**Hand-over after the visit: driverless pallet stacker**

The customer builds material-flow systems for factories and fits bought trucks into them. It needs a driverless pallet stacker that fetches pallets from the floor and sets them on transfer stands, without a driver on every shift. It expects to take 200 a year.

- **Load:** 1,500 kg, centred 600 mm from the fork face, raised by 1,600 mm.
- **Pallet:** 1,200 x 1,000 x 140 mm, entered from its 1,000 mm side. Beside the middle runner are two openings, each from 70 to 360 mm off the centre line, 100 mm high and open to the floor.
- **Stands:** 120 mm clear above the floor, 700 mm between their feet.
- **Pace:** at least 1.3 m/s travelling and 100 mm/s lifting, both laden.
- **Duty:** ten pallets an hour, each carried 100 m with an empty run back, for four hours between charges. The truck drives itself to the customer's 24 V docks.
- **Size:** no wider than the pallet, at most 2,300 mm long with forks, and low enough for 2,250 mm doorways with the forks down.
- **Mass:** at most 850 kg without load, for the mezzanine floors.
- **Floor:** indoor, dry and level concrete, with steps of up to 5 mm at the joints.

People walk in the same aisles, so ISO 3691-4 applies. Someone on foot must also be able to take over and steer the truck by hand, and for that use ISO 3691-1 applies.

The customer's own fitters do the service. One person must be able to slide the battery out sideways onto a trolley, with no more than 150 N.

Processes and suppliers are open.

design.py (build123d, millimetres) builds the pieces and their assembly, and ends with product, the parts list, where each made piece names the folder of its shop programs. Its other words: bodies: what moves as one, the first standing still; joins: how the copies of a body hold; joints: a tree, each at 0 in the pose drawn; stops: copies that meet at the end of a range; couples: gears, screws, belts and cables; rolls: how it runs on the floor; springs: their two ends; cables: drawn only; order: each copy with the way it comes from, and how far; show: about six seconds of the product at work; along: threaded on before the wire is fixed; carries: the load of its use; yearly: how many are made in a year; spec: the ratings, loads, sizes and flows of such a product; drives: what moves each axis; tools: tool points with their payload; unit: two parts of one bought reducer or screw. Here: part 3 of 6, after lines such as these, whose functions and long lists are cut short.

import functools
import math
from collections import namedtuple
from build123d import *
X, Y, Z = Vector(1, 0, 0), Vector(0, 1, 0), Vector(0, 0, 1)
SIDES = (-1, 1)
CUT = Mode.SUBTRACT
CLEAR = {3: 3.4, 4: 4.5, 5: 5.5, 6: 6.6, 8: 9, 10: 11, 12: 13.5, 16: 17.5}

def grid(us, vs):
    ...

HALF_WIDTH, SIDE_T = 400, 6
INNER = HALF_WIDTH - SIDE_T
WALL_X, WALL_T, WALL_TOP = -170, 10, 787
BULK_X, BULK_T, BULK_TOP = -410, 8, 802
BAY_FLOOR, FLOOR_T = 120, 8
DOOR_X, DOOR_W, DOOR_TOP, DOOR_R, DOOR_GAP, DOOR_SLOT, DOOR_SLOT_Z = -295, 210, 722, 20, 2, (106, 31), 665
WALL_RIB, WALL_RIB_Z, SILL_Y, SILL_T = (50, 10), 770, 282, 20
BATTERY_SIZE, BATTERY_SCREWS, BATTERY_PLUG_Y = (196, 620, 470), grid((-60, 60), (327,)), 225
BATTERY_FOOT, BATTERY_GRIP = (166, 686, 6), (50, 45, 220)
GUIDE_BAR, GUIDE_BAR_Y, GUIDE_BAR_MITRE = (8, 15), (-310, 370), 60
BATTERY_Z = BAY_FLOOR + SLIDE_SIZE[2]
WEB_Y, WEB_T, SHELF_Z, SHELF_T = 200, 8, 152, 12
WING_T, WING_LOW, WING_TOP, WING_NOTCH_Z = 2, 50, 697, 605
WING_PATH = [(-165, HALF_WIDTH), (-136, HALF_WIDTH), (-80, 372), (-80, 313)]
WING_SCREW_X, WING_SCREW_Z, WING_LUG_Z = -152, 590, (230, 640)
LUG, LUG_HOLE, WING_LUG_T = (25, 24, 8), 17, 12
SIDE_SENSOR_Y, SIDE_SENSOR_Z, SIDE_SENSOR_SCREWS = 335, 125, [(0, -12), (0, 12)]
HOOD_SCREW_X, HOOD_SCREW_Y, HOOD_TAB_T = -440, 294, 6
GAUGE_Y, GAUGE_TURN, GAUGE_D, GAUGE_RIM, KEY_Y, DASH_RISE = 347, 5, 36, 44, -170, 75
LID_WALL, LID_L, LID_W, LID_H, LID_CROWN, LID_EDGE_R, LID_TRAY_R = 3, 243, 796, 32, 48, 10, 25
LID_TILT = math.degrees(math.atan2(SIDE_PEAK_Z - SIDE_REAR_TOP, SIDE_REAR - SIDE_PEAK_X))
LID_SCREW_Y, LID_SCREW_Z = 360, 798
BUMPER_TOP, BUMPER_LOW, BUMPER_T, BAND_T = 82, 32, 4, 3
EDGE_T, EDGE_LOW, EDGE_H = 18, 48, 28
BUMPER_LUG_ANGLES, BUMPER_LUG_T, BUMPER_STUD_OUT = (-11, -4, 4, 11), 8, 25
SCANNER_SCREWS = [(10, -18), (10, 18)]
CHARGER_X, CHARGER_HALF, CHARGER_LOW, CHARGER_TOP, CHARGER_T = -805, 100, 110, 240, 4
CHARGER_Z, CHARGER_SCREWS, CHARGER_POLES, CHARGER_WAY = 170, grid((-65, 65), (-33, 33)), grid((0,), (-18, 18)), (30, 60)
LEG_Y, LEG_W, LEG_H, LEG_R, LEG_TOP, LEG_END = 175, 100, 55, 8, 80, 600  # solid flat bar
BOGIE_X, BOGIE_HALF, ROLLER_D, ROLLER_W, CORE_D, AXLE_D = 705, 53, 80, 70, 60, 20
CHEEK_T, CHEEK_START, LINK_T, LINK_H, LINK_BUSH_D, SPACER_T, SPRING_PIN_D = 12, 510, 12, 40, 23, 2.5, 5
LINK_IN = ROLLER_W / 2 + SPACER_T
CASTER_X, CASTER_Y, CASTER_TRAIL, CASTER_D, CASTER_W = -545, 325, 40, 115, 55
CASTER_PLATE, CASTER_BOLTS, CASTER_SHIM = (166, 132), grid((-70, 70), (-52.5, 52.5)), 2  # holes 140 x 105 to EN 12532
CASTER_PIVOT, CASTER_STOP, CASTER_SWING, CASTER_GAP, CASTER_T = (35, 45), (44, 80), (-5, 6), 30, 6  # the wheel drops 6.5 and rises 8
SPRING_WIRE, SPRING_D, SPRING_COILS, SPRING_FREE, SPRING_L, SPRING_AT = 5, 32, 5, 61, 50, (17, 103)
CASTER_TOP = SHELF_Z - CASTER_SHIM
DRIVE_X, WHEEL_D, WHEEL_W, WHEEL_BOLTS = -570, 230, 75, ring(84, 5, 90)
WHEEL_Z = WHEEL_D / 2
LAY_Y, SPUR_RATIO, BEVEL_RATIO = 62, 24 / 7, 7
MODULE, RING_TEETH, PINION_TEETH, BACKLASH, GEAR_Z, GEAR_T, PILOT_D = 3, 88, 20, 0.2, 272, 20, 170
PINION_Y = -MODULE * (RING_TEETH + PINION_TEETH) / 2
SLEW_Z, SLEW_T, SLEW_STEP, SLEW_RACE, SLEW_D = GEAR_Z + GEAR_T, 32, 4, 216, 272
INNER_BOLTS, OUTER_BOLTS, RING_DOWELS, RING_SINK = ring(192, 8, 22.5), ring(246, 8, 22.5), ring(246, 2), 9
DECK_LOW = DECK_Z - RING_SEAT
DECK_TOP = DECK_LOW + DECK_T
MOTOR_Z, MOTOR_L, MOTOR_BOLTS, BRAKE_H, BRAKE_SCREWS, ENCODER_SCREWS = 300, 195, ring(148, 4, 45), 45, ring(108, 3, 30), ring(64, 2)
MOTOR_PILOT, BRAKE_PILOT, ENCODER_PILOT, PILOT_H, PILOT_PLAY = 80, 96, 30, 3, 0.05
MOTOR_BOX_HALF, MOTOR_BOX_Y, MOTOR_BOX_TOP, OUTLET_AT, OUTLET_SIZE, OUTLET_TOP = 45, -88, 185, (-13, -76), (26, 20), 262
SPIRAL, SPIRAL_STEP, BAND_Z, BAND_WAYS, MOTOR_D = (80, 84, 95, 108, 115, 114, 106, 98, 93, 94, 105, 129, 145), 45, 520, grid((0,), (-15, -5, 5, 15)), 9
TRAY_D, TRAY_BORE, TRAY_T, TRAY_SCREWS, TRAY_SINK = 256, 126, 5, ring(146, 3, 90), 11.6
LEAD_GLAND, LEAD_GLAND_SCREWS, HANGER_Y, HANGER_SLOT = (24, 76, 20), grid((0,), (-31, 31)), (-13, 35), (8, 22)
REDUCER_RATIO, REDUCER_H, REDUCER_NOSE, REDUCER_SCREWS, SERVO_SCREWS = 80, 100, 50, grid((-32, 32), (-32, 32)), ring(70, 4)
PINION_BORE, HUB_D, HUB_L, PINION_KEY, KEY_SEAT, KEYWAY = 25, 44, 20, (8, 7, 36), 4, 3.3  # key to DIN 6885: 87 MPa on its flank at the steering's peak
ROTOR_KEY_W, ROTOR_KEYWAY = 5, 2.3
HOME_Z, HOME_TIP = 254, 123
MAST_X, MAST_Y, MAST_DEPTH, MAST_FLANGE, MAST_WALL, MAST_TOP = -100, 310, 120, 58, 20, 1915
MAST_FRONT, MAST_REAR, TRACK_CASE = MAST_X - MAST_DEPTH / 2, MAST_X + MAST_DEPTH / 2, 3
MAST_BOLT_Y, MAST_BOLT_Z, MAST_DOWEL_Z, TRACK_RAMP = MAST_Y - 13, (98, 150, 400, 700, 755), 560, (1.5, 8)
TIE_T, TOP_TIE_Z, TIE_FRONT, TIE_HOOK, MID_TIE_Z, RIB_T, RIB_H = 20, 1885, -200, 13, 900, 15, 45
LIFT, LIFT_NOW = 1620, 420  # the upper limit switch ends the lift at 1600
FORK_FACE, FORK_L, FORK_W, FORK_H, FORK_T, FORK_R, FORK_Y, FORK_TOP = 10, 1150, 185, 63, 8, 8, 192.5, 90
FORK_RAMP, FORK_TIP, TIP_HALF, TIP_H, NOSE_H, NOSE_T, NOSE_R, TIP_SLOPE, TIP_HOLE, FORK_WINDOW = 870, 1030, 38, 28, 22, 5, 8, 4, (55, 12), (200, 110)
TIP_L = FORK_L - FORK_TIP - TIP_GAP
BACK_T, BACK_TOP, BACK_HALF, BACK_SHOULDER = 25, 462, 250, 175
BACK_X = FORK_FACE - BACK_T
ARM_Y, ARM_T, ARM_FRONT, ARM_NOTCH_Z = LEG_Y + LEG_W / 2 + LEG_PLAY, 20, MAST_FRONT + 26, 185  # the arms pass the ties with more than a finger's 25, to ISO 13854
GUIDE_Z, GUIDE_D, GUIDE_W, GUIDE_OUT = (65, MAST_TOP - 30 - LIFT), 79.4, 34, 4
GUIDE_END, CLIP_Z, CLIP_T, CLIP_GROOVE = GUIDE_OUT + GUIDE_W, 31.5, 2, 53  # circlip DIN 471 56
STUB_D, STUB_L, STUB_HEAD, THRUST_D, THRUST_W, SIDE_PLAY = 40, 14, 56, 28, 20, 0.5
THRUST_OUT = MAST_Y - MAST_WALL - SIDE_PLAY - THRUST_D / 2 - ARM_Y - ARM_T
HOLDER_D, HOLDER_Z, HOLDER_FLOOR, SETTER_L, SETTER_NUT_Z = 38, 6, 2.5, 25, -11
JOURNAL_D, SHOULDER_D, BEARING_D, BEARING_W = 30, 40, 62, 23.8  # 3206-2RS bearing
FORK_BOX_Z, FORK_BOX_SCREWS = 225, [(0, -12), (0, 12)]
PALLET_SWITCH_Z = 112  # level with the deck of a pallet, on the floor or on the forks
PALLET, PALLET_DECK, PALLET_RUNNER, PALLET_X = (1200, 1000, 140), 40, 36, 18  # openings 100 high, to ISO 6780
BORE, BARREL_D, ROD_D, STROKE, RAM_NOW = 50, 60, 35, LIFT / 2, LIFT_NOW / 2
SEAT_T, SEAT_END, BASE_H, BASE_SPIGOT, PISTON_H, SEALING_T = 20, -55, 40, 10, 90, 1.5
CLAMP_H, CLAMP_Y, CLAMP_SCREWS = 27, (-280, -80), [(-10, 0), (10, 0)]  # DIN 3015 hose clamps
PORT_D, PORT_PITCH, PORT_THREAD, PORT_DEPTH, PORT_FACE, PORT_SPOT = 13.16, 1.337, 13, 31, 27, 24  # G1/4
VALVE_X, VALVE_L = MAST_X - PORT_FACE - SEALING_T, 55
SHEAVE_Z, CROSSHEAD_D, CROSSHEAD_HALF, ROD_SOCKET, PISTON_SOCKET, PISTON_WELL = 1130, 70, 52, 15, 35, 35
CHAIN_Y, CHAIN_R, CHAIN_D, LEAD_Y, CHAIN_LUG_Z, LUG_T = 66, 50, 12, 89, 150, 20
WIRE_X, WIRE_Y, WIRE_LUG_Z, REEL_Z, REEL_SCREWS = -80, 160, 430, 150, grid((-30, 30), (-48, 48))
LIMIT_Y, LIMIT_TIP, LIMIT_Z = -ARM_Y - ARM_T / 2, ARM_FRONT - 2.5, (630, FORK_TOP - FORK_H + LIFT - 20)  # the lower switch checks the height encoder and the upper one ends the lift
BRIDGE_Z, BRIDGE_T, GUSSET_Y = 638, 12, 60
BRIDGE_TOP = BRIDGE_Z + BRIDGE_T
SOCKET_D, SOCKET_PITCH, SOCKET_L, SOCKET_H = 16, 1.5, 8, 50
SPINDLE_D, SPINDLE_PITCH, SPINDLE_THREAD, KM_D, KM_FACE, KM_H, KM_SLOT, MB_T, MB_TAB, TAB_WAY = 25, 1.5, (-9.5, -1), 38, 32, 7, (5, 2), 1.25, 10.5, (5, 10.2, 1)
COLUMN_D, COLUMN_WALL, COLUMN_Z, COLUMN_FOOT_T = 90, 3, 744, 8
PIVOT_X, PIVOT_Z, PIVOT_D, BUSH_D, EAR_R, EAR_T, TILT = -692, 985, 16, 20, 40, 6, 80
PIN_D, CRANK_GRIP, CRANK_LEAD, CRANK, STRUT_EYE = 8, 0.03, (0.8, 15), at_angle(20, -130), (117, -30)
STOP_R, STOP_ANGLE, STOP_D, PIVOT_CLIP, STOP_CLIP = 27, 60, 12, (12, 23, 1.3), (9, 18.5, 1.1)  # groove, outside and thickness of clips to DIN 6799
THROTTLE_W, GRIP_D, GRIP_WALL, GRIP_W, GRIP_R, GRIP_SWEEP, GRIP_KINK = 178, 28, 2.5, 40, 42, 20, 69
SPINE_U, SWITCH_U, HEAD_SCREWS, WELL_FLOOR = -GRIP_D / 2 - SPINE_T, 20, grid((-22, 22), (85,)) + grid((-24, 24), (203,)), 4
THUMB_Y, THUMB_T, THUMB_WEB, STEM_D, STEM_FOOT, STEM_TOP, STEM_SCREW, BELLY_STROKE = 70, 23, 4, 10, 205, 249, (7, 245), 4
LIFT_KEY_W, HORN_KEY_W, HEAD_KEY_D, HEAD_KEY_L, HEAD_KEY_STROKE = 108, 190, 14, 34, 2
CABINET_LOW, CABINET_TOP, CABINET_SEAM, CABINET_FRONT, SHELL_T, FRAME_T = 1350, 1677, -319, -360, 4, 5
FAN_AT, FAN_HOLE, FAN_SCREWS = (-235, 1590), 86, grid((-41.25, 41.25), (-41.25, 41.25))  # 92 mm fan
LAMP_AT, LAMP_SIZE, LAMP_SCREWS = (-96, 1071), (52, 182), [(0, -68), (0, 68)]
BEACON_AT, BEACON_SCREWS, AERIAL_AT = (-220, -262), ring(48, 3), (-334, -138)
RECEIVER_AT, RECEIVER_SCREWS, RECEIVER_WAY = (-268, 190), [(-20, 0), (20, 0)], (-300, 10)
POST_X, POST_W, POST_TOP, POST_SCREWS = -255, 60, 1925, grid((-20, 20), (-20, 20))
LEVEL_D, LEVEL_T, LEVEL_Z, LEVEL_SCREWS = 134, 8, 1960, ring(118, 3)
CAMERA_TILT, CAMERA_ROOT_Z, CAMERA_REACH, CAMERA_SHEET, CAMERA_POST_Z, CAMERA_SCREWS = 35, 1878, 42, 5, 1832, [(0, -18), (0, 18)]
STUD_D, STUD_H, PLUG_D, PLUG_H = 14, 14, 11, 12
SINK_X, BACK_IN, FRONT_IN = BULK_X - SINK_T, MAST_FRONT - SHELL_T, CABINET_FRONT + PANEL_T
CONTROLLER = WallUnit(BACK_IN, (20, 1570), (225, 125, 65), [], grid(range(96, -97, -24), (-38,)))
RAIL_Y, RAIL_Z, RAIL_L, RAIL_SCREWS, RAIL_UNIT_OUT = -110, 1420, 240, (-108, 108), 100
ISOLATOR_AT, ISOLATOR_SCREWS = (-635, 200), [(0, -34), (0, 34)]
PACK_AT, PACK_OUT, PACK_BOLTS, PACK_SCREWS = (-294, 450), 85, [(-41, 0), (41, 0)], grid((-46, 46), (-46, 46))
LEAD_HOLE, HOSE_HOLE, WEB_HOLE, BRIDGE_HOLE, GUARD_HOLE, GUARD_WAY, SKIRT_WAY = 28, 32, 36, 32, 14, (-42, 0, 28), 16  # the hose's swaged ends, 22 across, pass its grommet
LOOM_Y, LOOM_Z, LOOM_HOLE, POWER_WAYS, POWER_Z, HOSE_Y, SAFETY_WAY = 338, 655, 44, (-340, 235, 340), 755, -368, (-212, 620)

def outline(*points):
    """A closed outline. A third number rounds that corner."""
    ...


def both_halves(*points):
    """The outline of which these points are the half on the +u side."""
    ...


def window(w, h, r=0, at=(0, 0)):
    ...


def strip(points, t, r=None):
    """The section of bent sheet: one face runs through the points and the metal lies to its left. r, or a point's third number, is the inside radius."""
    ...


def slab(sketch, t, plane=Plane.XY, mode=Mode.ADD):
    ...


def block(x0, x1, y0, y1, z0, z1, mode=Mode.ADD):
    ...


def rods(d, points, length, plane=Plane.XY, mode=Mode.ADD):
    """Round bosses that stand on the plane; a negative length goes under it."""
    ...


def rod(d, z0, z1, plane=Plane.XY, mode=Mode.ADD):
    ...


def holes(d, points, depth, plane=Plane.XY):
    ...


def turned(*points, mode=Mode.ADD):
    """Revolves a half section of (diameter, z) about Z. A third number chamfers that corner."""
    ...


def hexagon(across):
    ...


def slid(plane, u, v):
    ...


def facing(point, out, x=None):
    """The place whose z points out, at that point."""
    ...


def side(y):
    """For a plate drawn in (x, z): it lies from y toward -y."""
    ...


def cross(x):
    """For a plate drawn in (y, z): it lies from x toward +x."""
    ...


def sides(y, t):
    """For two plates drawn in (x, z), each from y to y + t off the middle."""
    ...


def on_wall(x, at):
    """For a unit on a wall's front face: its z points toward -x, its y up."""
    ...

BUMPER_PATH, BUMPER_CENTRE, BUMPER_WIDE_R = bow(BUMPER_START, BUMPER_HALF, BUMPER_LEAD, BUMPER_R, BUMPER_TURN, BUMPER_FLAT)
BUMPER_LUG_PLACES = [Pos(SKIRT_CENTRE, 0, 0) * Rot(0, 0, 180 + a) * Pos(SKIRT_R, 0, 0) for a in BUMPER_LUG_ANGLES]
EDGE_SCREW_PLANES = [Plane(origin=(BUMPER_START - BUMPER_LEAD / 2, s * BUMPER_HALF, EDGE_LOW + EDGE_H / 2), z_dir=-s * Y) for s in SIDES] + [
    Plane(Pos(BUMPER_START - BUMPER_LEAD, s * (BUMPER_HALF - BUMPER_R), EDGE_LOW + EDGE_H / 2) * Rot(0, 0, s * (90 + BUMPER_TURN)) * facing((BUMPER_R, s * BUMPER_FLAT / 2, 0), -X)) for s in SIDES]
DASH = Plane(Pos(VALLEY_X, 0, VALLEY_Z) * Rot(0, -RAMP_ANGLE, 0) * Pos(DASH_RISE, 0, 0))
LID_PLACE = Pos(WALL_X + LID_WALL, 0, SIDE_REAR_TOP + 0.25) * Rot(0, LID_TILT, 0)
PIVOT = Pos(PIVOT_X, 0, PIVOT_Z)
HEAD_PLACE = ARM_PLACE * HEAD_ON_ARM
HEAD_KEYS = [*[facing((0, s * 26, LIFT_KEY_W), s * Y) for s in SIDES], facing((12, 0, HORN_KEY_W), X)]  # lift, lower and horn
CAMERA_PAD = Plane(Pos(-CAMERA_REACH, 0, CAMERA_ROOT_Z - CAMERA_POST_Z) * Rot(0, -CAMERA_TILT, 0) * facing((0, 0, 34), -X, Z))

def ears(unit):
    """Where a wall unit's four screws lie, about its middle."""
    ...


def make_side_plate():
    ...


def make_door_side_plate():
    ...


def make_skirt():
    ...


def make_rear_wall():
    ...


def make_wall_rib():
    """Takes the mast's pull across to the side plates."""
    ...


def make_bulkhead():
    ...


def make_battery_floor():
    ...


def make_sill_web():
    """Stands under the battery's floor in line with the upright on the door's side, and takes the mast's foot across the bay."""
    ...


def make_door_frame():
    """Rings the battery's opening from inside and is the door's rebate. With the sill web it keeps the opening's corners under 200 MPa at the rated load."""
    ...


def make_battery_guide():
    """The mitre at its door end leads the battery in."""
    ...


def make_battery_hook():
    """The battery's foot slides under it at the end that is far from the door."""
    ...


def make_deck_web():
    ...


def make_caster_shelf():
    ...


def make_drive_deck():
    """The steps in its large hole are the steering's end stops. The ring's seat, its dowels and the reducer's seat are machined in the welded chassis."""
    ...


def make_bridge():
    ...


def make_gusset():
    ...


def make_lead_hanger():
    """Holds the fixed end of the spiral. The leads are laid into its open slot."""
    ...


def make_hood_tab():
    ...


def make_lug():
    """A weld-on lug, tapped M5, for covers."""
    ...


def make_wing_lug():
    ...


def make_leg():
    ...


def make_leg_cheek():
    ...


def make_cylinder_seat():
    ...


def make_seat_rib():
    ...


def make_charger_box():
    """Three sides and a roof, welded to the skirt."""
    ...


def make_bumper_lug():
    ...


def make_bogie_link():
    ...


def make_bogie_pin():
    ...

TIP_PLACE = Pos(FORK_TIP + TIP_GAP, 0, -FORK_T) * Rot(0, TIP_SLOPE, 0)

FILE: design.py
@functools.cache
def lid_body(inset):
    """The solid that the lid's outer face (inset 0) or its inner face bounds. Its rear wall stands upright once the lid is tilted."""
    draft = math.tan(math.radians(LID_TILT))
    pad = lambda z, l, w, r, at, slope: Pos(0, 0, z) * window(l - 2 * (z * slope + inset * math.hypot(1, slope)), w - 2 * (z * slope + inset * math.hypot(1, slope)), r - inset, at)
    with BuildPart() as body:
        loft([pad(z, LID_L, LID_W, 22, (-LID_L / 2, 0), draft) for z in (-8, 70)])
        with BuildSketch(Plane.XZ.offset(-450)):
            with BuildLine():
                crown = ThreePointArc((10, LID_H - 3 - inset), (-LID_L / 2, LID_CROWN - inset), (-LID_L - 10, LID_H - 3 - inset))
                Polyline(crown @ 1, (-LID_L - 10, 90), (10, 90), crown @ 0)
            make_face()
        extrude(amount=900, mode=CUT)
        fillet(body.faces().sort_by(Axis.Z)[-1].edges(), LID_EDGE_R - inset)
        loft([Pos(0, 0, z - inset) * window(l + 0.6 * inset, w + 0.6 * inset, r, (-LID_L / 2, -30)) for z, l, w, r in ((30, 130, 400, 20), (52, 200, 480, 50))], mode=CUT)
        fillet(body.edges(Select.NEW), LID_TRAY_R - inset)
        with BuildPart() as boss:
            loft([pad(z, 195, 160, 25, (-LID_L / 2 - 20, 300), 0.5) for z in (24, LID_CROWN + 18 - inset)])
            fillet(boss.faces().sort_by(Axis.Z)[-1].edges(), 8 - inset)
            loft([Pos(0, 0, z - inset) * window(l + 1.2 * inset, w + 1.2 * inset, r + 0.6 * inset, (-LID_L / 2 - 20, 240)) for z, l, w, r in ((LID_CROWN + 1, 82, 150, 12), (LID_CROWN + 25, 106, 174, 24))], mode=CUT)  # its pocket opens toward the tray
    return body.part


def make_lid():
    with BuildPart() as lid:
        add(lid_body(0))
        add(lid_body(LID_WALL), mode=CUT)
        split(bisect_by=Plane.XY)
        holes(CLEAR[5], [(s * LID_SCREW_Y, LID_SCREW_Z) for s in SIDES], 10, Plane(LID_PLACE.inverse() * cross(WALL_X - 3)))
    return lid.part


# Standard parts


def shank(d, length):
    turned((0, 0), (d, 0), (d, -length, min(0.12 * d, 0.6)), (0, -length))


def socket(across, top, depth):
    slab(hexagon(across), depth, Plane.XY.offset(top - depth), CUT)


@functools.cache
def cap_screw(d, length):  # ISO 4762
    head, key = {3: (5.5, 2.5), 4: (7, 3), 5: (8.5, 4), 6: (10, 5), 6.35: (9.5, 4.8), 8: (13, 6), 10: (16, 8), 12: (18, 10)}[d]
    with BuildPart() as screw:
        shank(d, length)
        turned((0, 0), (head, 0), (head, d, 0.09 * d), (0, d))
        socket(key, d, 0.55 * d)
    return screw.part


@functools.cache
def button_screw(d, length):  # ISO 7380
    head, key = {4: (7.6, 2.5), 5: (9.5, 3), 6: (10.5, 4), 8: (14, 5)}[d]
    with BuildPart() as screw:
        shank(d, length)
        with BuildSketch(Plane.XZ):
            with BuildLine():
                rim = Polyline((0.21 * head, 0.55 * d), (0, 0.55 * d), (0, 0), (head / 2, 0), (head / 2, 0.08 * d))
                RadiusArc(rim @ 1, rim @ 0, -0.6 * head)
            make_face()
        revolve(axis=Axis.Z)
        socket(key, 0.55 * d, 0.35 * d)
    return screw.part


@functools.cache
def sunk_screw(d, length):  # ISO 10642
    with BuildPart() as screw:
        turned((0, 0), (2.24 * d, 0), (d, -0.62 * d), (d, -length, 0.1 * d), (0, -length))
        socket(0.6 * d, 0, 0.44 * d)
    return screw.part


@functools.cache
def hex_bolt(d, length):  # ISO 4017
    across, high = {6: (10, 4), 10: (16, 6.4), 12: (18, 7.5)}[d]
    with BuildPart() as bolt:
        shank(d, length)
        slab(hexagon(across), high)
    return bolt.part


@functools.cache
def nut(d, across, high):
    with BuildPart() as part:
        slab(hexagon(across), high)
        rod(d, 0, high, mode=CUT)
    return part.part


@functools.cache
def sleeve(bore, d, z0, z1):
    """Washers, bearing rings, inserts, seals and tyres."""
    with BuildPart() as part:
        rod(d, z0, z1)
        rod(bore, z0, z1, mode=CUT)
    return part.part


@functools.cache
def dowel(d, length):  # ISO 2338
    with BuildPart() as pin:
        turned((0, 0), (d, 0, 0.1 * d), (d, length, 0.1 * d), (0, length))
    return pin.part


@functools.cache
def grommet(hole, t):
    """It sits in a plate that lies from z = 0 to t."""
    lip = hole + min(4, hole // 7)
    with BuildPart() as part:
        turned((hole - 4, -2), (lip, -2, 0.8), (lip, 0), (hole, 0), (hole, t), (lip, t), (lip, t + 2, 0.8), (hole - 4, t + 2))
    return part.part


def make_square_grommet():
    with BuildPart() as part:
        slab(window(SKIRT_WAY, SKIRT_WAY), SIDE_T)
        for z in (-2, SIDE_T):
            slab(window(SKIRT_WAY + 2, SKIRT_WAY + 2, 1), 2, Plane.XY.offset(z))
        rod(10, -2, SIDE_T + 2, mode=CUT)
    return part.part


def make_column_cap():
    rib, root = COLUMN_D - 2 * COLUMN_WALL + 1, COLUMN_D - 2 * COLUMN_WALL - 2
    with BuildPart() as cap:
        turned((0, -5), (rib, -5, 1), (rib, -2), (root, -2), (root, 0), (COLUMN_D, 0), (COLUMN_D, 4, 1.5), (0, 4))
    return cap.part


def e_clip(groove, d, t):  # DIN 6799
    with BuildPart() as clip:
        add(sleeve(groove, d, 0, t))
        block(0, d, 1 - groove / 2, groove / 2 - 1, 0, t, CUT)
    return clip.part


def split_ring(bore, d, length, gap):
    """Guide rings, back-up rings and circlips."""
    with BuildPart() as part:
        add(sleeve(bore, d, 0, length))
        block(0, d, -gap / 2, gap / 2, 0, length, CUT)
    return part.part


def set_screw(d, length):  # ISO 4026
    with BuildPart() as screw:
        shank(d, length)
        socket(d / 2, 0, 0.8 * d)
    return screw.part


def make_key():  # DIN 6885
    wide, high, length = PINION_KEY
    with BuildPart() as key:
        with BuildSketch(Plane.YZ):
            SlotOverall(length, wide, rotation=90)
        extrude(amount=high)
    return key.part


def make_spindle_nut():
    wide, deep = KM_SLOT
    with BuildPart() as part:
        turned((SPINDLE_D, -KM_H), (KM_D, -KM_H, 0.5), (KM_D, -2), (KM_FACE, 0), (SPINDLE_D, 0))
        for a in range(0, 360, 90):
            slab(Rot(0, 0, a) * window(2 * deep, wide, 0, (KM_D / 2, 0)), KM_H, Plane.XY.offset(-KM_H), CUT)
    return part.part


def make_tab_washer():
    rim, slot, half = KM_FACE / 2, KM_D / 2 - KM_SLOT[1], KM_SLOT[0] / 2 - 0.1
    with BuildPart() as washer:
        add(sleeve(SPINDLE_D + 0.1, KM_FACE, -MB_T, 0))
        block(MB_TAB, rim - 1, -half, half, -MB_T, 0)
        slab(outline((rim - 1, 0), (rim - 1, -MB_T), (rim, -MB_T), (slot, -MB_T - 0.6), (slot, -5), (slot + MB_T, -5), (slot + MB_T, -MB_T), (rim + 0.3, 0)), 2 * half, Plane.XZ.offset(-half))
    return washer.part


def make_lock_nut():  # ISO 7040 M12
    with BuildPart() as part:
        add(nut(12, 18, 10.8))
        add(sleeve(12, 16.9, 10.8, 14.4))
    return part.part

def make_thumb_screw():
    with BuildPart() as screw:
        shank(6, 10)
        turned((0, 0), (14, 0), (14, 6), (24, 6, 1), (24, 14, 2), (0, 14))
    return screw.part


# Bought wheels and drive unit. A wheel's axis is Z; the drive unit stands on the steering axis


def make_drive_wheel():
    half = WHEEL_W / 2
    with BuildPart() as wheel:
        turned((50, 10), (160, 10), (170, -half), (WHEEL_D, -half, 4), (WHEEL_D, half, 4), (170, half), (160, 22), (50, 22))
        holes(CLEAR[10], WHEEL_BOLTS, 22)
    return wheel.part


WHEEL_AXIS = Plane(origin=(0, 0, WHEEL_Z), x_dir=X, z_dir=Y)


def make_gearbox_case():
    with BuildPart() as case:
        rod(176, 44, 104, WHEEL_AXIS)
        block(-88, 88, 44, 104, WHEEL_Z, 238)
        rod(SLEW_RACE, 236, GEAR_Z)
        rods(116, [(0, LAY_Y)], GEAR_Z - 236, Plane.XY.offset(236))
        rod(PILOT_D - 0.1, GEAR_Z, MOTOR_Z)
        rod(158, 60, 94, WHEEL_AXIS, CUT)
        rod(40.1, 40, 60, WHEEL_AXIS, CUT)
        holes(24.2, [(0, LAY_Y)], 84, Plane.XY.offset(160))
        holes(100, [(0, LAY_Y)], 16.4, Plane.XY.offset(241.8))
        rod(30, 239.8, MOTOR_Z, mode=CUT)
        rod(MOTOR_PILOT, MOTOR_Z - PILOT_H - 1, MOTOR_Z, mode=CUT)
        holes(8, INNER_BOLTS, -16, Plane.XY.offset(GEAR_Z))
        holes(8, MOTOR_BOLTS, -18, Plane.XY.offset(MOTOR_Z))
    return case.part


def make_gearbox_pinion():
    with BuildPart() as pinion:
        add(sleeve(15.98, 27.6, 240, 280))
        block(0, 8 + ROTOR_KEYWAY, -ROTOR_KEY_W / 2, ROTOR_KEY_W / 2, 240, 280, CUT)
    return pinion.part


def make_gearbox_lay_shaft():
    with BuildPart() as shaft:
        turned((0, 160.2), (23.6, 160.2), (23.6, 190), (24, 190), (24, 242), (95.6, 242), (95.6, 258), (0, 258))
    return shaft.part


def make_gearbox_output():
    with BuildPart() as shaft:
        turned((0, 10), (49.9, 10, 1), (49.9, 22), (110, 22), (110, 42), (40, 42), (40, 74.4), (152, 74.4), (152, 93.8), (0, 93.8))
        holes(10, WHEEL_BOLTS, 20, Plane.XY.offset(22))
    return shaft.part


def make_slewing_inner():
    with BuildPart() as race:
        turned((PILOT_D, 0), (SLEW_RACE, 0), (SLEW_RACE, 13), (SLEW_RACE + 10, 18), (SLEW_RACE, 23), (SLEW_RACE, SLEW_T), (PILOT_D, SLEW_T))
        holes(CLEAR[8], INNER_BOLTS, SLEW_T)
        holes(14, INNER_BOLTS, -RING_SINK, Plane.XY.offset(SLEW_T))
    return race.part


def make_slewing_outer():
    bore, top = SLEW_RACE + 0.1, SLEW_STEP + SLEW_T
    with BuildPart() as race:
        turned((bore, SLEW_STEP), (SLEW_D, SLEW_STEP, 1), (SLEW_D, top, 1), (bore, top), (bore, 23.05), (bore + 10.1, 18), (bore, 12.95))
        holes(10, OUTER_BOLTS, -22, Plane.XY.offset(top))
        holes(8, RING_DOWELS, -12, Plane.XY.offset(top))
    return race.part


def make_traction_motor():
    pilot, recess = MOTOR_PILOT - PILOT_PLAY, MOTOR_L - PILOT_H - 1
    with BuildPart() as motor:
        turned((16.1, -PILOT_H), (pilot, -PILOT_H, 0.5), (pilot, 0), (166, 0, 1), (166, 12, 1), (130, 12), (130, MOTOR_L, 2), (BRAKE_PILOT, MOTOR_L, 0.5), (BRAKE_PILOT, recess), (16.1, recess), (16.1, MOTOR_L - 25),
               (72, MOTOR_L - 25), (72, 25), (16.1, 25))
        block(-MOTOR_BOX_HALF, MOTOR_BOX_HALF, MOTOR_BOX_Y, -45, MOTOR_BOX_TOP - 55, MOTOR_BOX_TOP)
        slab(window(*OUTLET_SIZE, 3, OUTLET_AT), OUTLET_TOP - MOTOR_BOX_TOP, Plane.XY.offset(MOTOR_BOX_TOP))  # its four glands point along +x, one above the other
        rods(20, TRAY_SCREWS, -12, Plane.XY.offset(MOTOR_L))
        holes(5, TRAY_SCREWS, -12, Plane.XY.offset(MOTOR_L))
        holes(CLEAR[8], MOTOR_BOLTS, 12)
        holes(6, BRAKE_SCREWS, -14, Plane.XY.offset(MOTOR_L))
    return motor.part


def make_traction_rotor():
    with BuildPart() as rotor:
        turned((0, -55), (16, -55, 1), (16, 25.2), (71, 25.2), (71, MOTOR_L - 25.2), (16, MOTOR_L - 25.2), (16, MOTOR_L + BRAKE_H + 15, 1), (0, MOTOR_L + BRAKE_H + 15))
        for z0, z1 in ((-50, -22), (MOTOR_L + 3, MOTOR_L + 22)):  # its keys, for pinion and brake hub
            block(0, 10, -ROTOR_KEY_W / 2, ROTOR_KEY_W / 2, z0, z1)
    return rotor.part


def make_brake():
    pilot = BRAKE_PILOT - PILOT_PLAY
    with BuildPart() as brake:
        turned((30, -PILOT_H), (pilot, -PILOT_H, 0.5), (pilot, 0), (125, 0), (125, BRAKE_H, 2), (ENCODER_PILOT, BRAKE_H, 0.5), (ENCODER_PILOT, 12.2), (92, 12.2), (92, 3.8), (30, 3.8))
        holes(CLEAR[6], BRAKE_SCREWS, BRAKE_H)
        holes(4, ENCODER_SCREWS, -10, Plane.XY.offset(BRAKE_H))
    return brake.part


def make_brake_disc():
    with BuildPart() as disc:
        turned((15.98, 1), (28, 1), (28, 4), (90, 4), (90, 12), (28, 12), (28, 24), (15.98, 24))
        block(0, 8 + ROTOR_KEYWAY, -ROTOR_KEY_W / 2, ROTOR_KEY_W / 2, 0, 24, CUT)
    return disc.part


def holder_section(play):
    """The rib keeps the thrust roller's axis level."""
    with BuildSketch() as section:
        Circle((HOLDER_D - play) / 2)
        with Locations((HOLDER_D / 2, 0)):
            Rectangle(4 - play, 6 - play)
    return section.sketch


def make_roller_stub():
    """The hub of a combined roller. It fits the arm's seat up to its shoulder, and a fillet of 6 inside that hole holds it."""
    with BuildPart() as stub:
        turned((12, SETTER_NUT_Z), (27, SETTER_NUT_Z), (27, -STUB_L), (STUB_D, -STUB_L, 0.8), (STUB_D, 0), (STUB_HEAD + 8, 0), (STUB_HEAD + 8, GUIDE_OUT - 0.1), (STUB_HEAD, GUIDE_OUT - 0.1),
               (STUB_HEAD, GUIDE_END, 0.5), (12, GUIDE_END))
        add(sleeve(CLIP_GROOVE, STUB_HEAD + 1, CLIP_Z, CLIP_Z + CLIP_T), mode=CUT)
        slab(holder_section(0), GUIDE_END, Plane.XY.offset(HOLDER_FLOOR), CUT)
    return stub.part


def make_thrust_holder():
    with BuildPart() as holder:
        slab(holder_section(0.1), GUIDE_END - 1 - HOLDER_Z, Plane.XY.offset(HOLDER_Z))
        slab(window(THRUST_W + 0.4, THRUST_D + 1), THRUST_D + 1, Plane.XY.offset(THRUST_OUT - THRUST_D / 2 - 0.5), CUT)
        rod(10, -THRUST_W / 2 - 1, THRUST_W / 2 + 1, slid(Plane.YZ, 0, THRUST_OUT))
    return holder.part


def make_mast_roller():
    with BuildPart() as roller:
        turned((STUB_HEAD + 0.1, GUIDE_OUT), (GUIDE_D, GUIDE_OUT, 1), (GUIDE_D, GUIDE_END, 1), (STUB_HEAD + 9, GUIDE_END), (STUB_HEAD + 9, CLIP_Z - 0.1), (STUB_HEAD + 0.1, CLIP_Z - 0.1))
    return roller.part


def make_lift_bearing_outer():
    with BuildPart() as race:
        turned((42.1, 0), (BEARING_D, 0, 1), (BEARING_D, BEARING_W, 1), (42.1, BEARING_W))
    return race.part


def ring_encoder(bore, pilot, screws, high):
    """Its spigot centres it in the pilot hole of what it is screwed to."""
    spigot, flange = pilot - PILOT_PLAY, 2 * screws[0][0] + 12
    with BuildPart() as encoder:
        turned((spigot - 6, 0), (spigot - 6, -PILOT_H), (spigot, -PILOT_H, 0.5), (spigot, 0), (flange, 0), (flange, 4), (52, 4), (52, high, 1), (bore, high), (bore, 0))
        holes(CLEAR[4], screws, 4)
    return encoder.part


def make_lead_gland():
    w, h, t = LEAD_GLAND
    with BuildPart() as gland:
        slab(window(w, h, 4), t)
        holes(MOTOR_D, BAND_WAYS, t)
        holes(5, LEAD_GLAND_SCREWS, t)
    return gland.part


def make_reducer_case():
    with BuildPart() as case:
        slab(window(80, 80, 5), 10)
        rod(76, 10, REDUCER_H - 12)
        slab(Rot(0, 0, 45) * window(76, 76, 12), 12, Plane.XY.offset(REDUCER_H - 12))
        rod(REDUCER_NOSE - PILOT_PLAY, SLEW_Z + SLEW_STEP - DECK_TOP, 0)
        rod(32.1, -60, 20, mode=CUT)
        rod(61, 20, REDUCER_H - 14, mode=CUT)
        rod(14, 20, REDUCER_H, mode=CUT)
        holes(CLEAR[6], REDUCER_SCREWS, 10)
        holes(5, SERVO_SCREWS, -12, Plane.XY.offset(REDUCER_H))
    return case.part


def make_reducer_carrier():
    seat, end, d = SLEW_Z - DECK_TOP, GEAR_Z - HUB_L + 0.5 - DECK_TOP, PINION_BORE - 0.02
    with BuildPart() as carrier:
        turned((0, end), (d, end, 0.5), (d, seat), (32, seat), (32, 20.2), (60, 20.2), (60, 60), (0, 60))
        add(Pos(PINION_BORE / 2 - KEY_SEAT, 0, seat - (GEAR_T + HUB_L) / 2) * make_key(), mode=CUT)
        rod(10, end, end + 22, mode=CUT)
    return carrier.part


def make_reducer_sun():
    with BuildPart() as sun:
        turned((0, 60.2), (24, 60.2), (24, REDUCER_H - 14.2), (13.8, REDUCER_H - 14.2), (13.8, REDUCER_H - 2), (9, REDUCER_H - 2), (9, REDUCER_H - 22), (0, REDUCER_H - 22))
    return sun.part


def make_steering_motor():
    with BuildPart() as motor:
        slab(Rot(0, 0, 45) * window(62, 62, 4), 8)
        turned((0, 8), (58, 8), (58, 105), (52, 105), (52, 130, 2), (0, 130))
        rod(9.1, 0, 20, mode=CUT)
        rod(31, 20, 90, mode=CUT)
        holes(CLEAR[5], SERVO_SCREWS, 8)
    return motor.part


def make_steering_rotor():
    with BuildPart() as rotor:
        turned((0, -20), (9, -20, 0.5), (9, 20.2), (30, 20.2), (30, 89.8), (0, 89.8))
    return rotor.part


def make_caster_head():
    with BuildPart() as head:
        slab(window(*CASTER_PLATE, 10), 12, Plane.XY.offset(CASTER_TOP - 12))
        turned((0, 138), (84, 138), (84, 130), (24, 130), (24, 123.8), (36, 123.8), (36, 120.5), (0, 120.5))
        holes(CLEAR[10], CASTER_BOLTS, -12, Plane.XY.offset(CASTER_TOP))
    return head.part


def make_caster_fork():
    """It swivels under the head and carries the arm's pivot, its stop pins and the spring's fixed seat."""
    gap, (x, z) = CASTER_GAP + CASTER_T + 0.5, SPRING_AT
    with BuildPart() as fork:
        slab(window(90, 2 * (gap + CASTER_T), 4, (3, 0)), 5.8, Plane.XY.offset(124))
        block(x + SPRING_L, x + SPRING_L + 5, -gap, gap, z - 17, z + 16)
        rod(SPRING_D - 2 * SPRING_WIRE - 1, x + SPRING_L - 6, x + SPRING_L, slid(Plane.YZ, 0, z))
        rods(14, [CASTER_PIVOT], 2 * gap, Plane.XZ.offset(-gap))
        for s in SIDES:
            inside = Plane.XZ.offset(s * gap)
            slab(outline((8, 129.8), (8, 32, 10), (x + SPRING_L + 5, 32, 15), (x + SPRING_L + 5, 129.8, 16)), s * CASTER_T, inside)
            rods(8, [CASTER_STOP], -s * CASTER_T, inside)
            rods(11, [(46, 58), CASTER_STOP, (43, 99), (30, 112)], s * 4, inside.offset(s * CASTER_T))
        rod(24.2, 120, 131, mode=CUT)
    return fork.part


def make_caster_arm():
    """The trailing arm: the wheel at one end, and the spring's moving seat above the pivot."""
    hub, (x, z), stop = CASTER_D / 2, SPRING_AT, Vector(*CASTER_STOP) - Vector(*CASTER_PIVOT)
    angle, slack = math.degrees(math.atan2(stop.Y, stop.X)), math.degrees(0.2 / stop.length)
    with BuildPart() as arm:
        block(x - 5, x, -CASTER_GAP, CASTER_GAP, z - 17, z + 15)
        rod(SPRING_D - 2 * SPRING_WIRE - 1, x, x + 6, slid(Plane.YZ, 0, z))
        for y in (-CASTER_GAP, CASTER_GAP + CASTER_T):
            cheek = Plane.XZ.offset(-y)
            slab(outline((-8, z + 15, 10), (-CASTER_TRAIL - 28, hub + 6, 22), (-CASTER_TRAIL - 18, hub - 24, 18), (-14, 40, 20), (54, 30, 14), (54, 92, 10), (x, z + 15)), CASTER_T, cheek)
            holes(12.2, [(-CASTER_TRAIL, hub)], CASTER_T, cheek)
            holes(14.1, [CASTER_PIVOT], CASTER_T, cheek)
            with BuildSketch(cheek):
                SlotArc(Pos(*CASTER_PIVOT) * Edge.make_circle(stop.length, start_angle=angle + CASTER_SWING[0] + slack, end_angle=angle + CASTER_SWING[1] - slack), 8.4)
            extrude(amount=CASTER_T, mode=CUT)
    return arm.part


def make_caster_wheel():
    half = CASTER_W / 2
    with BuildPart() as wheel:
        turned((12.1, -half - 2.3), (24, -half - 2.3), (24, -half), (CASTER_D, -half, 5), (CASTER_D, half, 5), (24, half), (24, half + 2.3), (12.1, half + 2.3))
    return wheel.part


# Bought hydraulics and chain ends


def make_valve_block():
    with BuildPart() as valves:
        block(-55, PACK_OUT, -55, 55, -25, 25)
        rod(36, 55, 105, Plane.XZ.rotated((0, 0, -90)))
        block(-35, -5, HOSE_Y - PACK_AT[0] - 10, -55, -10, 10)
        holes(10, PACK_BOLTS, -22, Plane.YZ.offset(PACK_OUT))
        holes(CLEAR[6], PACK_SCREWS, 50, Plane.XY.offset(-25))
    return valves.part


def make_pump_motor():
    with BuildPart() as motor:
        turned((0, 25), (114, 25), (114, 195, 8), (0, 195))
        slab(window(110, 110, 8), 8, Plane.XY.offset(25))
        holes(CLEAR[6], PACK_SCREWS, 8, Plane.XY.offset(25))
        rods(STUD_D, [(0, -25), (0, 25)], STUD_H, Plane.XY.offset(195))
    return motor.part


def make_oil_tank():
    with BuildPart() as tank:
        turned((0, -25), (104, -25), (104, -45), (140, -45, 12), (140, -275, 12), (0, -275))
        slab(window(110, 110, 8), 12, Plane.XY.offset(-37))
        turned((0, -48), (134, -48, 11), (134, -272, 11), (0, -272), mode=CUT)
        rod(28, 68, 82, slid(Plane.YZ.rotated((0, 0, 180)), 0, -80))
        holes(6, PACK_SCREWS, 12, Plane.XY.offset(-37))
    return tank.part


def make_burst_valve():
    with BuildPart() as valve:
        rod(PORT_D, -12, 0)
        slab(hexagon(19), 24)
        rod(17, 24, VALVE_L)
        rod(6, -12, VALVE_L, mode=CUT)
    return valve.part


def make_hose_clamp():  # DIN 3015, for a hose of 12
    with BuildPart() as clamp:
        slab(window(37, 30, 2), CLAMP_H)
        holes(12, [(0, CLAMP_H / 2)], 30, Plane.XZ.offset(-15))
        holes(CLEAR[6], CLAMP_SCREWS, CLAMP_H)
        holes(11, CLAMP_SCREWS, -4, Plane.XY.offset(CLAMP_H))
    return clamp.part


def make_chain_anchor():
    with BuildPart() as anchor:
        rod(16, -45, 25)
        slab(window(20, 26, 4), 34, Plane.XY.offset(25))
        block(-11, 11, -7, 7, 40, 59, CUT)
    return anchor.part


# Bought electrics. The z of each points away from what it is fixed to.


def plug_nose(grip):
    """The cut corner keys the plug."""
    return outline((-22 - grip, -34), (22 + grip, -34), (22 + grip, 22), (10, 34), (-22 - grip, 34))


def make_battery():
    w, l, h = BATTERY_SIZE
    with BuildPart() as battery:
        slab(window(w, l, 6), h)
        slab(window(*BATTERY_FOOT[:2], 6), BATTERY_FOOT[2])
        chamfer(battery.faces().sort_by(Axis.Z)[0].edges(), 3)
        holes(10, BATTERY_SCREWS, BATTERY_FOOT[2])
        half, out, high = BATTERY_GRIP
        slab(strip([(half, l / 2), (half, l / 2 + out), (-half, l / 2 + out), (-half, l / 2)], 6, 8), 25, Plane.XY.offset(high))
        slab(window(56, 80, 4, (0, BATTERY_PLUG_Y)), 26, Plane.XY.offset(h))
        slab(plug_nose(0), 20, slid(Plane.XY.offset(h + 6), 0, BATTERY_PLUG_Y), CUT)
    return battery.part


def make_battery_plug():
    with BuildPart() as plug:
        slab(window(56, 80, 4), 30)
        slab(plug_nose(0.02), 20, Plane.XY.offset(-20))
    return plug.part


def wall_unit(unit, fins=0):
    """A box with a foot for four screws, its power studs, and round plugs in their sockets."""
    w, h, out = unit.size
    with BuildPart() as box:
        slab(window(w, h + 28, 3), 3)
        slab(window(w, h, 4), out)
        holes(CLEAR[4] if unit is CONTROLLER else CLEAR[5], ears(unit), 3)
        for k in range(fins):
            block(-w / 2 + 10, w / 2 - 10, (k + 0.5) * h / fins - h / 2 - 3, (k + 0.5) * h / fins - h / 2 + 3, out - 4, out, CUT)
        if unit.studs:
            rods(STUD_D, unit.studs, STUD_H, Plane.XY.offset(out))
        if unit.plugs:
            rods(PLUG_D + 4, unit.plugs, 8, Plane.XY.offset(out - 4))
            rods(PLUG_D, unit.plugs, PLUG_H, Plane.XY.offset(out))
    return box.part


def make_isolator():
    with BuildPart() as switch:
        slab(window(44, 80, 8), 4)
        slab(window(52, 54, 10), 38)
        rod(12, 38, 62)
        rod(8, 62, 72)
        holes(CLEAR[5], ISOLATOR_SCREWS, 4)
    return switch.part


def make_isolator_knob():
    with BuildPart() as knob:
        turned((8, 0), (20, 0), (22, 10), (44, 12, 1), (44, 20, 4), (24, 24), (0, 24), (0, 12), (8, 12))
    return knob.part


def panel_device(d, rim, high, length):
    """A lamp, button, key switch or gauge with a threaded barrel."""
    with BuildPart() as device:
        turned((0, high), (rim, high, 1.5), (rim, 0), (d, 0), (d, -14), (d - 2, -14), (d - 2, -length), (0, -length))
    return device.part


def make_stop_button():
    with BuildPart() as button:
        add(panel_device(22, 29, 10, 48))
        turned((0, 8), (20, 8), (20, 16), (38, 18), (38, 28, 3), (0, 30))
    return button.part


def make_proximity_switch():
    with BuildPart() as switch:
        turned((0, 0), (12, 0, 0.5), (12, -50, 0.5), (0, -50))
    return switch.part


def make_home_switch():
    with BuildPart() as switch:
        turned((0, 0), (12, 0, 0.5), (12, -100, 0.5), (0, -100))
    return switch.part


def small_box(w, h, out, screws, r=4):
    """A sensor that is screwed on from behind, with M4."""
    with BuildPart() as box:
        slab(window(w, h, r), out)
        chamfer(box.faces().sort_by(Axis.Z)[-1].edges(), 1.5)
        holes(4, screws, 9)
    return box.part


def make_side_sensor():
    with BuildPart() as sensor:
        add(small_box(26, 44, 22, SIDE_SENSOR_SCREWS))
        rod(20, 22, 40)
    return sensor.part


def make_fork_box():
    with BuildPart() as box:
        slab(window(32, 42, 3, (-6.5, 0)), 22)
        holes(CLEAR[4], FORK_BOX_SCREWS, 22)
    return box.part


def make_wire_encoder():
    with BuildPart() as reel:
        slab(window(76, 110, 5), 4)
        slab(window(76, 78, 8), WIRE_X - MAST_FRONT + 10)
        holes(CLEAR[5], REEL_SCREWS, 4)
    return reel.part


def make_scanner_base():
    return small_box(60, 60, 42, SCANNER_SCREWS, 6)


def make_scanner_hood():
    with BuildPart() as hood:
        turned((0, 42), (54, 42), (44, 86, 2), (0, 86))
    return hood.part


def make_safety_edge():
    with BuildPart() as edge:
        slab(strip(BUMPER_PATH[::-1], EDGE_T), EDGE_H, Plane.XY.offset(EDGE_LOW))
        for plane in EDGE_SCREW_PLANES:
            holes(5, [(0, 0)], -9, plane)
    return edge.part


def make_charging_block():
    with BuildPart() as part:
        slab(window(150, 90, 4), 20)
        holes(CLEAR[4], CHARGER_SCREWS, 20)
        holes(8, CHARGER_SCREWS, 8, Plane.XY.offset(12))
        holes(CLEAR[8], CHARGER_POLES, 20)
        for pole in CHARGER_POLES:
            slab(window(100, 24, 2, pole), 3, Plane.XY.offset(17), CUT)
    return part.part


def make_charging_plate():
    with BuildPart() as plate:
        slab(window(100, 24, 2), 4)
        rod(8, -29, 0)
    return plate.part


def sprung_key(d, length):
    """A key of the switch module. Its collar stands on z = 0."""
    with BuildPart() as key:
        turned((0, 0), (d + 2, 0), (d + 2, 2), (d, 2), (d, length, 1.5), (0, length))
    return key.part


def make_belly_plunger():
    with BuildPart() as plunger:
        add(sprung_key(STEM_D, STEM_TOP - STEM_FOOT))
        holes(3, [(0, STEM_SCREW[1] - STEM_FOOT)], STEM_D, Plane.YZ.offset(-STEM_D / 2))
    return plunger.part


def make_head_switch():
    with BuildPart() as unit:
        block(-SWITCH_U, SWITCH_U, -35, 35, 153, 215)
        block(-12, 12, -35, 35, LIFT_KEY_W - 11, 153)
        for at, d, stroke in [(Pos(0, 0, STEM_FOOT), STEM_D, BELLY_STROKE), *[(at, HEAD_KEY_D, HEAD_KEY_STROKE) for at in HEAD_KEYS]]:
            rod(d + 2.4, -stroke, 2, Plane(at), CUT)
            rod(d + 0.2, 2, 12, Plane(at), CUT)
        holes(8.1, [(0, THROTTLE_W)], 100, Plane.XZ.offset(-50))
        holes(CLEAR[4], HEAD_SCREWS[2:], 2 * SWITCH_U, Plane.YZ.offset(-SWITCH_U))
    return unit.part


def make_throttle_shaft():
    end = THUMB_Y - THUMB_WEB
    with BuildPart() as shaft:
        rod(8, -end, end, Plane.XZ)
        for s in SIDES:
            block(-4, 4, s * (THUMB_Y - THUMB_T), s * end, 3, 4, CUT)
            holes(4, [(0, 0)], -s * 10, Plane.XZ.offset(s * end))
    return shaft.part


def make_tiller_connector():
    with BuildPart() as connector:
        rod(SOCKET_D, -SOCKET_L, 0)
        slab(hexagon(18), 4)
        rod(15, 4, SOCKET_H)
    return connector.part


def make_gas_spring():
    length = math.dist(CRANK, STRUT_EYE)
    with BuildPart() as spring:
        rod(8, 5, length - 5)
        rod(19, 8, 78)
        rods(14, [(0, 0), (0, length)], 8, Plane.XZ.offset(-4))
        holes(PIN_D + 0.1, [(0, 0), (0, length)], 20, Plane.XZ.offset(-10))
    return spring.part


def make_fan():
    with BuildPart() as fan:
        slab(window(92, 92, 5), 25)
        rod(FAN_HOLE, 0, 25, mode=CUT)
        rod(36, 0, 25)
        for a in range(0, 180, 45):
            slab(Rot(0, 0, a) * window(FAN_HOLE + 2, 8), 14, Plane.XY.offset(5))
        holes(4, FAN_SCREWS, 25)
    return fan.part


def make_fan_guard():
    with BuildPart() as guard:
        slab(window(98, 98, 6), 5)
        for d in (46, 60, 74, 88):
            add(sleeve(d - 9, d, 0, 5), mode=CUT)
        for a in (45, -45):
            slab(Rot(0, 0, a) * window(94, 4), 4)
        holes(CLEAR[4], FAN_SCREWS, 5)
    return guard.part


def stadium_lamp(shrink, z0, z1):
    with BuildPart() as part:
        with BuildSketch(Plane.XY.offset(z0)):
            SlotOverall(LAMP_SIZE[1] - shrink, LAMP_SIZE[0] - shrink, rotation=90)
        extrude(amount=z1 - z0)
        fillet(part.faces().sort_by(Axis.Z)[-1].edges(), (z1 - z0) / 2.5)
        holes(CLEAR[4], LAMP_SCREWS, z1)
    return part.part


def behind_window(size, screws, proud, deep, r):
    """A screen or light panel that looks through the cabinet's front."""
    w, h = (2 * max(spot[k] for spot in screws) + 14 for k in (0, 1))
    with BuildPart() as unit:
        slab(window(max(w, size[0] + 10), max(h, size[1] + 10), 3), deep, Plane.XY.offset(-deep))
        slab(window(*size, r), proud)
        holes(4, screws, -9)
    return unit.part


def make_beacon_base():
    with BuildPart() as base:
        turned((0, 0), (70, 0), (70, 34), (66, 34), (66, 48), (74, 48), (74, 60), (0, 60))
        holes(4, BEACON_SCREWS, 9)
    return base.part


def make_beacon_lens():
    with BuildPart() as lens:
        turned((0, 60), (74, 60), (72, 108, 5), (0, 108))
    return lens.part


def make_beacon_buzzer():
    with BuildPart() as cap:
        turned((0, 108), (40, 108), (40, 128, 3), (0, 128))
    return cap.part


def make_aerial():
    with BuildPart() as aerial:
        turned((0, -10), (8, -10), (8, 0), (14, 0), (14, 10), (10, 14), (9, 72, 2), (0, 72))
    return aerial.part


def make_lidar_base():
    with BuildPart() as base:
        turned((0, 0), (103, 0, 1), (103, 28, 1), (0, 28))
        rod(6.35, 0, 9, mode=CUT)
    return base.part


def make_lidar_window():
    with BuildPart() as glass:
        rod(100, 28, 62)
    return glass.part


def make_lidar_cap():
    with BuildPart() as cap:
        turned((0, 62), (103, 62), (103, 72, 3), (0, 72))
    return cap.part


def make_depth_camera():
    with BuildPart() as camera:
        add(small_box(52, 110, 62, CAMERA_SCREWS, 8))
        holes(24, [(0, -28), (0, 28)], -3, Plane.XY.offset(62))
    return camera.part


def make_rail():  # top hat 35 x 7.5 to EN 60715
    with BuildPart() as rail:
        slab(both_halves((13.5, 0), (13.5, 6.5), (17.5, 6.5), (17.5, 7.5), (12.5, 7.5), (12.5, 1)), RAIL_L, Plane.YZ.offset(-RAIL_L / 2))
        holes(CLEAR[4], grid(RAIL_SCREWS, (0,)), 1)
    return rail.part


def rail_unit(w):
    with BuildPart() as unit:
        block(-w / 2, w / 2, -48, 48, 3, RAIL_UNIT_OUT)
        slab(both_halves((14.5, 3), (14.5, 6.5), (17.5, 6.5), (17.5, 7.5)), w, Plane.YZ.offset(-w / 2), CUT)
        for s in SIDES:
            block(-w / 2, w / 2, s * 32, s * 48, RAIL_UNIT_OUT - 20, RAIL_UNIT_OUT, CUT)
    return unit.part


def make_pallet():
    l, w, h = PALLET
    weld = PALLET_DECK - h + PALLET_RUNNER
    with BuildPart() as pallet:
        slab(window(l, w, 15, (l / 2, 0)), h, Plane.XY.offset(PALLET_DECK - h))
        slab(window(l, w, 15, (l / 2, 0)) - window(l - 3, w - 3, 14, (l / 2, 0)), 3, Plane.XY.offset(weld - 3), CUT)  # seam of the runners
        for s in SIDES:
            block(0, l, s * 70, s * 360, -h, 0, CUT)
            slab(window(338, -weld, 6, (l / 2 + s * 241, weld / 2)), w, Plane.XZ.offset(-w / 2), CUT)
            slab(window(4, w - 60, 0, (l / 2 + s * 505, 0)), 1, Plane.XY.offset(PALLET_DECK - 1), CUT)  # seams of the deck
            for x in (105, l / 2, l - 105):
                block(x - 6, x + 6, s * (w / 2 - 12), s * w / 2, PALLET_DECK - 22, PALLET_DECK - 4, CUT)
    return pallet.part


# Places


def copies(piece, places):
    return [at * piece for at in places]


def spots(place, points, z=0):
    return [place * Pos(u, v, z) for u, v in points]


def under(place, points, z=0):
    """For screws that come from below that place."""
    return [at * Rot(180, 0, 0) for at in spots(place, points, z)]


def mounted(unit):
    return on_wall(unit.wall, unit.at)


def ahead(x, points):
    """For screws whose heads lie on a face that looks toward -x."""
    return [facing((x, *p), -X) for p in points]


def behind(x, points):
    return [facing((x, *p), X) for p in points]


def outward(y, points):
    """Points (x, z) on both sides of the truck, near side first."""
    return [facing((x, s * y, z), s * Y) for s in SIDES for x, z in points]


def inward(y, points):
    return [facing((x, s * y, z), -s * Y) for s in SIDES for x, z in points]


HERE, ALONG_Y, FLAT_TIE = Location(), Rot(-90, 0, 0), Rot(0, 0, -90)
UP, RAM, DRIVE = Pos(0, 0, LIFT_NOW), Pos(MAST_X, 0, RAM_NOW), Pos(DRIVE_X, 0, 0)
WHEEL, MOTOR, GEARMOTOR = DRIVE * WHEEL_AXIS.location, Pos(DRIVE_X, 0, MOTOR_Z), Pos(DRIVE_X, PINION_Y, DECK_TOP)
PINION = Pos(DRIVE_X, PINION_Y, 0) * Rot(0, 0, 90 - 180 / PINION_TEETH)
BOGIES = [Pos(BOGIE_X, s * LEG_Y, ROLLER_D / 2) for s in SIDES]
ROLLERS = [at * Pos(k * BOGIE_HALF, 0, 0) * ALONG_Y for at in BOGIES for k in SIDES]
ROLLER_BEARINGS = [at * Pos(0, 0, z) for at in ROLLERS for z in (-ROLLER_W / 2, ROLLER_W / 2 - 14)]
CASTERS = [Pos(CASTER_X, s * CASTER_Y, 0) for s in SIDES]
CASTER_AXLES = [at * Pos(-CASTER_TRAIL, 0, CASTER_D / 2) * ALONG_Y for at in CASTERS]
GUIDES = [UP * at for at in outward(ARM_Y + ARM_T, grid((MAST_X,), GUIDE_Z))]
THRUSTS = [at * facing((0, 0, THRUST_OUT), X) for at in GUIDES]
SHEAVES = [RAM * at for at in outward(CROSSHEAD_HALF, [(0, SHEAVE_Z)])]
CYLINDER_FOOT, CLAMPS = facing((MAST_X, 0, LEG_TOP - SEAT_T), -Z), under(HERE, grid((DOOR_X,), CLAMP_Y), BAY_FLOOR - FLOOR_T)
FORKS = [UP * Pos(FORK_FACE, s * FORK_Y, FORK_TOP) for s in SIDES]
FORK_NOSES = [at * TIP_PLACE * Pos(TIP_L, 0, 0) for at in FORKS]
FORK_TIPS = [at * facing((0, 0, -NOSE_H / 2), X) for at in FORK_NOSES]
ANCHORS = [Pos(MAST_X - CHAIN_R, s * CHAIN_Y, MID_TIE_Z + TIE_T) for s in SIDES] + [UP * Pos(MAST_X + CHAIN_R, s * CHAIN_Y, CHAIN_LUG_Z + LUG_T) for s in SIDES]
SWIVEL_PLACE, THROTTLE = Pos(DRIVE_X, 0, BRIDGE_TOP), HEAD_PLACE * Pos(0, 0, THROTTLE_W)
STRUT_FOOT, STRUT_HEAD = (Vector(PIVOT_X + u, 0, PIVOT_Z + v) for u, v in (STRUT_EYE, CRANK))
STRUT_WAY = (STRUT_HEAD - STRUT_FOOT).normalized()
PACK, BATTERY = Pos(BULK_X - PACK_OUT, *PACK_AT), Pos(DOOR_X, 0, BATTERY_Z)
SLIDES = [Pos(DOOR_X + x, 0, BAY_FLOOR) for x, _ in BATTERY_SCREWS]
HANGER = facing((DRIVE_X - LEAD_GLAND[2], SPIRAL[-1], BAND_Z), X)
TILLER_STOP = PIVOT * Rot(0, -STOP_ANGLE, 0) * Pos(STOP_R, 0, 0) * Rot(0, STOP_ANGLE, 0) * ALONG_Y
BATTERY_PLUG = BATTERY * Pos(0, BATTERY_PLUG_Y, BATTERY_SIZE[2] + 26)
CHARGER, REEL = on_wall(CHARGER_X, (0, CHARGER_Z)), facing((MAST_FRONT, WIRE_Y, REEL_Z), X)
SIDE_SENSORS = behind(WING_PATH[-1][0], grid((-SIDE_SENSOR_Y, SIDE_SENSOR_Y), (SIDE_SENSOR_Z,)))
FORK_BOX = UP * facing((BACK_X + BACK_T / 2, -BACK_HALF, FORK_BOX_Z), -Y)

BEACON, RECEIVER = Pos(*BEACON_AT, CABINET_TOP), facing((*RECEIVER_AT, CABINET_LOW), -Z)
POST, LIDAR = Pos(POST_X, 0, 0), Pos(POST_X, 0, LEVEL_Z + LEVEL_T)
CAMERA_FOOT = Pos(POST_X - POST_W / 2, 0, CAMERA_POST_Z)
CAMERA = CAMERA_FOOT * CAMERA_PAD.location
KEY = DASH.location * Pos(0, KEY_Y)
MAST_BOLTS, LUG_Y = grid((-MAST_BOLT_Y, MAST_BOLT_Y), MAST_BOLT_Z), (-MAST_Y - LUG_HOLE, MAST_Y + LUG_HOLE)
LIMITS = grid((LIMIT_Y,), LIMIT_Z)
SENSOR_NUTS = [facing((DRIVE_X, WEB_Y + WEB_T, HOME_Z), Y), *ahead(WALL_X, LIMITS[:1]), *ahead(BACK_IN, LIMITS[1:]), *[under(at, [(0, 0)], -NOSE_T)[0] for at in FORK_TIPS],
               UP * facing((BACK_X, 0, PALLET_SWITCH_Z), -X)]

if __name__ == "__main__":
    assembly = Compound(children=[
        cross(WALL_X) * make_rear_wall(),  # Rear wall-1
        Pos(WALL_X, 0, WALL_RIB_Z) * make_wall_rib(),  # Wall rib-1
        cross(BULK_X) * make_bulkhead(),  # Bulkhead-1
        side(-INNER) * make_side_plate(),  # Side plate-1
        side(HALF_WIDTH) * make_door_side_plate(),  # Door side plate-1
        HERE * make_skirt(),  # Skirt-1
        Pos(0, 0, BAY_FLOOR - FLOOR_T) * make_battery_floor(),  # Battery floor-1
        side(SILL_Y) * make_sill_web(),  # Sill web-1
        *copies(make_battery_hook(), [at * cross(-WEB_T / 2) for at in SLIDES]),  # Battery hook
        *copies(make_battery_guide(), [Pos(DOOR_X, GUIDE_BAR_Y[0], BAY_FLOOR + GUIDE_BAR[1] / 2) * Rot(0, a, 0) * Pos(-BATTERY_SIZE[0] / 2 - 1 - GUIDE_BAR[0] / 2, 0, 0) * Rot(0, 0, 90) for a in (0, 180)]),  # Battery guide
        Pos(DOOR_X, 0, 0) * side(INNER) * make_door_frame(),  # Door frame-1
        *copies(make_deck_web(), sides(WEB_Y, WEB_T)),  # Deck web
        *copies(make_caster_shelf(), [Pos(0, 0, SHELF_Z + SHELF_T / 2) * Rot(a, 0, 0) for a in (180, 0)]),  # Caster shelf
        Pos(DRIVE_X, 0, DECK_LOW) * make_drive_deck(),  # Drive deck-1
        Pos(DRIVE_X, 0, BRIDGE_Z) * make_bridge(),  # Bridge-1
        *copies(make_gusset(), [Pos(BULK_X, 0, BRIDGE_Z) * at for at in sides(GUSSET_Y, WEB_T)]),  # Gusset
        HANGER * Pos(0, 0, -WEB_T) * make_lead_hanger(),  # Lead hanger-1
        *copies(make_hood_tab(), [Pos(0, s * HOOD_SCREW_Y, 0) for s in SIDES]),  # Hood tab
        *copies(make_lug(), [facing((WALL_X, s * LID_SCREW_Y, LID_SCREW_Z - LUG_HOLE), -X, Z) for s in SIDES]),  # Lid lug
        *copies(make_wing_lug(), inward(HALF_WIDTH - WING_T, [(MAST_FRONT, WING_SCREW_Z)])),  # Wing lug
        *copies(make_leg(), [Pos(BULK_X + BULK_T, s * LEG_Y, LEG_TOP - LEG_H / 2) for s in SIDES]),  # Leg
        *copies(make_leg_cheek(), [at * plate for at in BOGIES for plate in sides(LEG_W / 2, CHEEK_T)]),  # Leg cheek
        Pos(MAST_X, 0, LEG_TOP - SEAT_T) * make_cylinder_seat(),  # Cylinder seat-1
        cross(SEAT_END) * make_seat_rib(),  # Seat rib-1
        Pos(CHARGER_X, 0, CHARGER_Z) * make_charger_box(),  # Charger box-1
        *copies(make_bumper_lug(), [at * Pos(0, 0, BUMPER_TOP - BUMPER_T - BUMPER_LUG_T) for at in BUMPER_LUG_PLACES]),  # Bumper lug

        *copies(make_bogie_link(), [at * plate for at in BOGIES for plate in sides(LINK_IN, LINK_T)]),  # Bogie link
        *copies(sleeve(AXLE_D + 0.03, LINK_BUSH_D + 0.04, 0, LINK_T), [at * plate for at in BOGIES for plate in sides(LINK_IN, LINK_T)]),  # Link bush
        *copies(make_bogie_pin(), [at * ALONG_Y for at in BOGIES]),  # Bogie pin
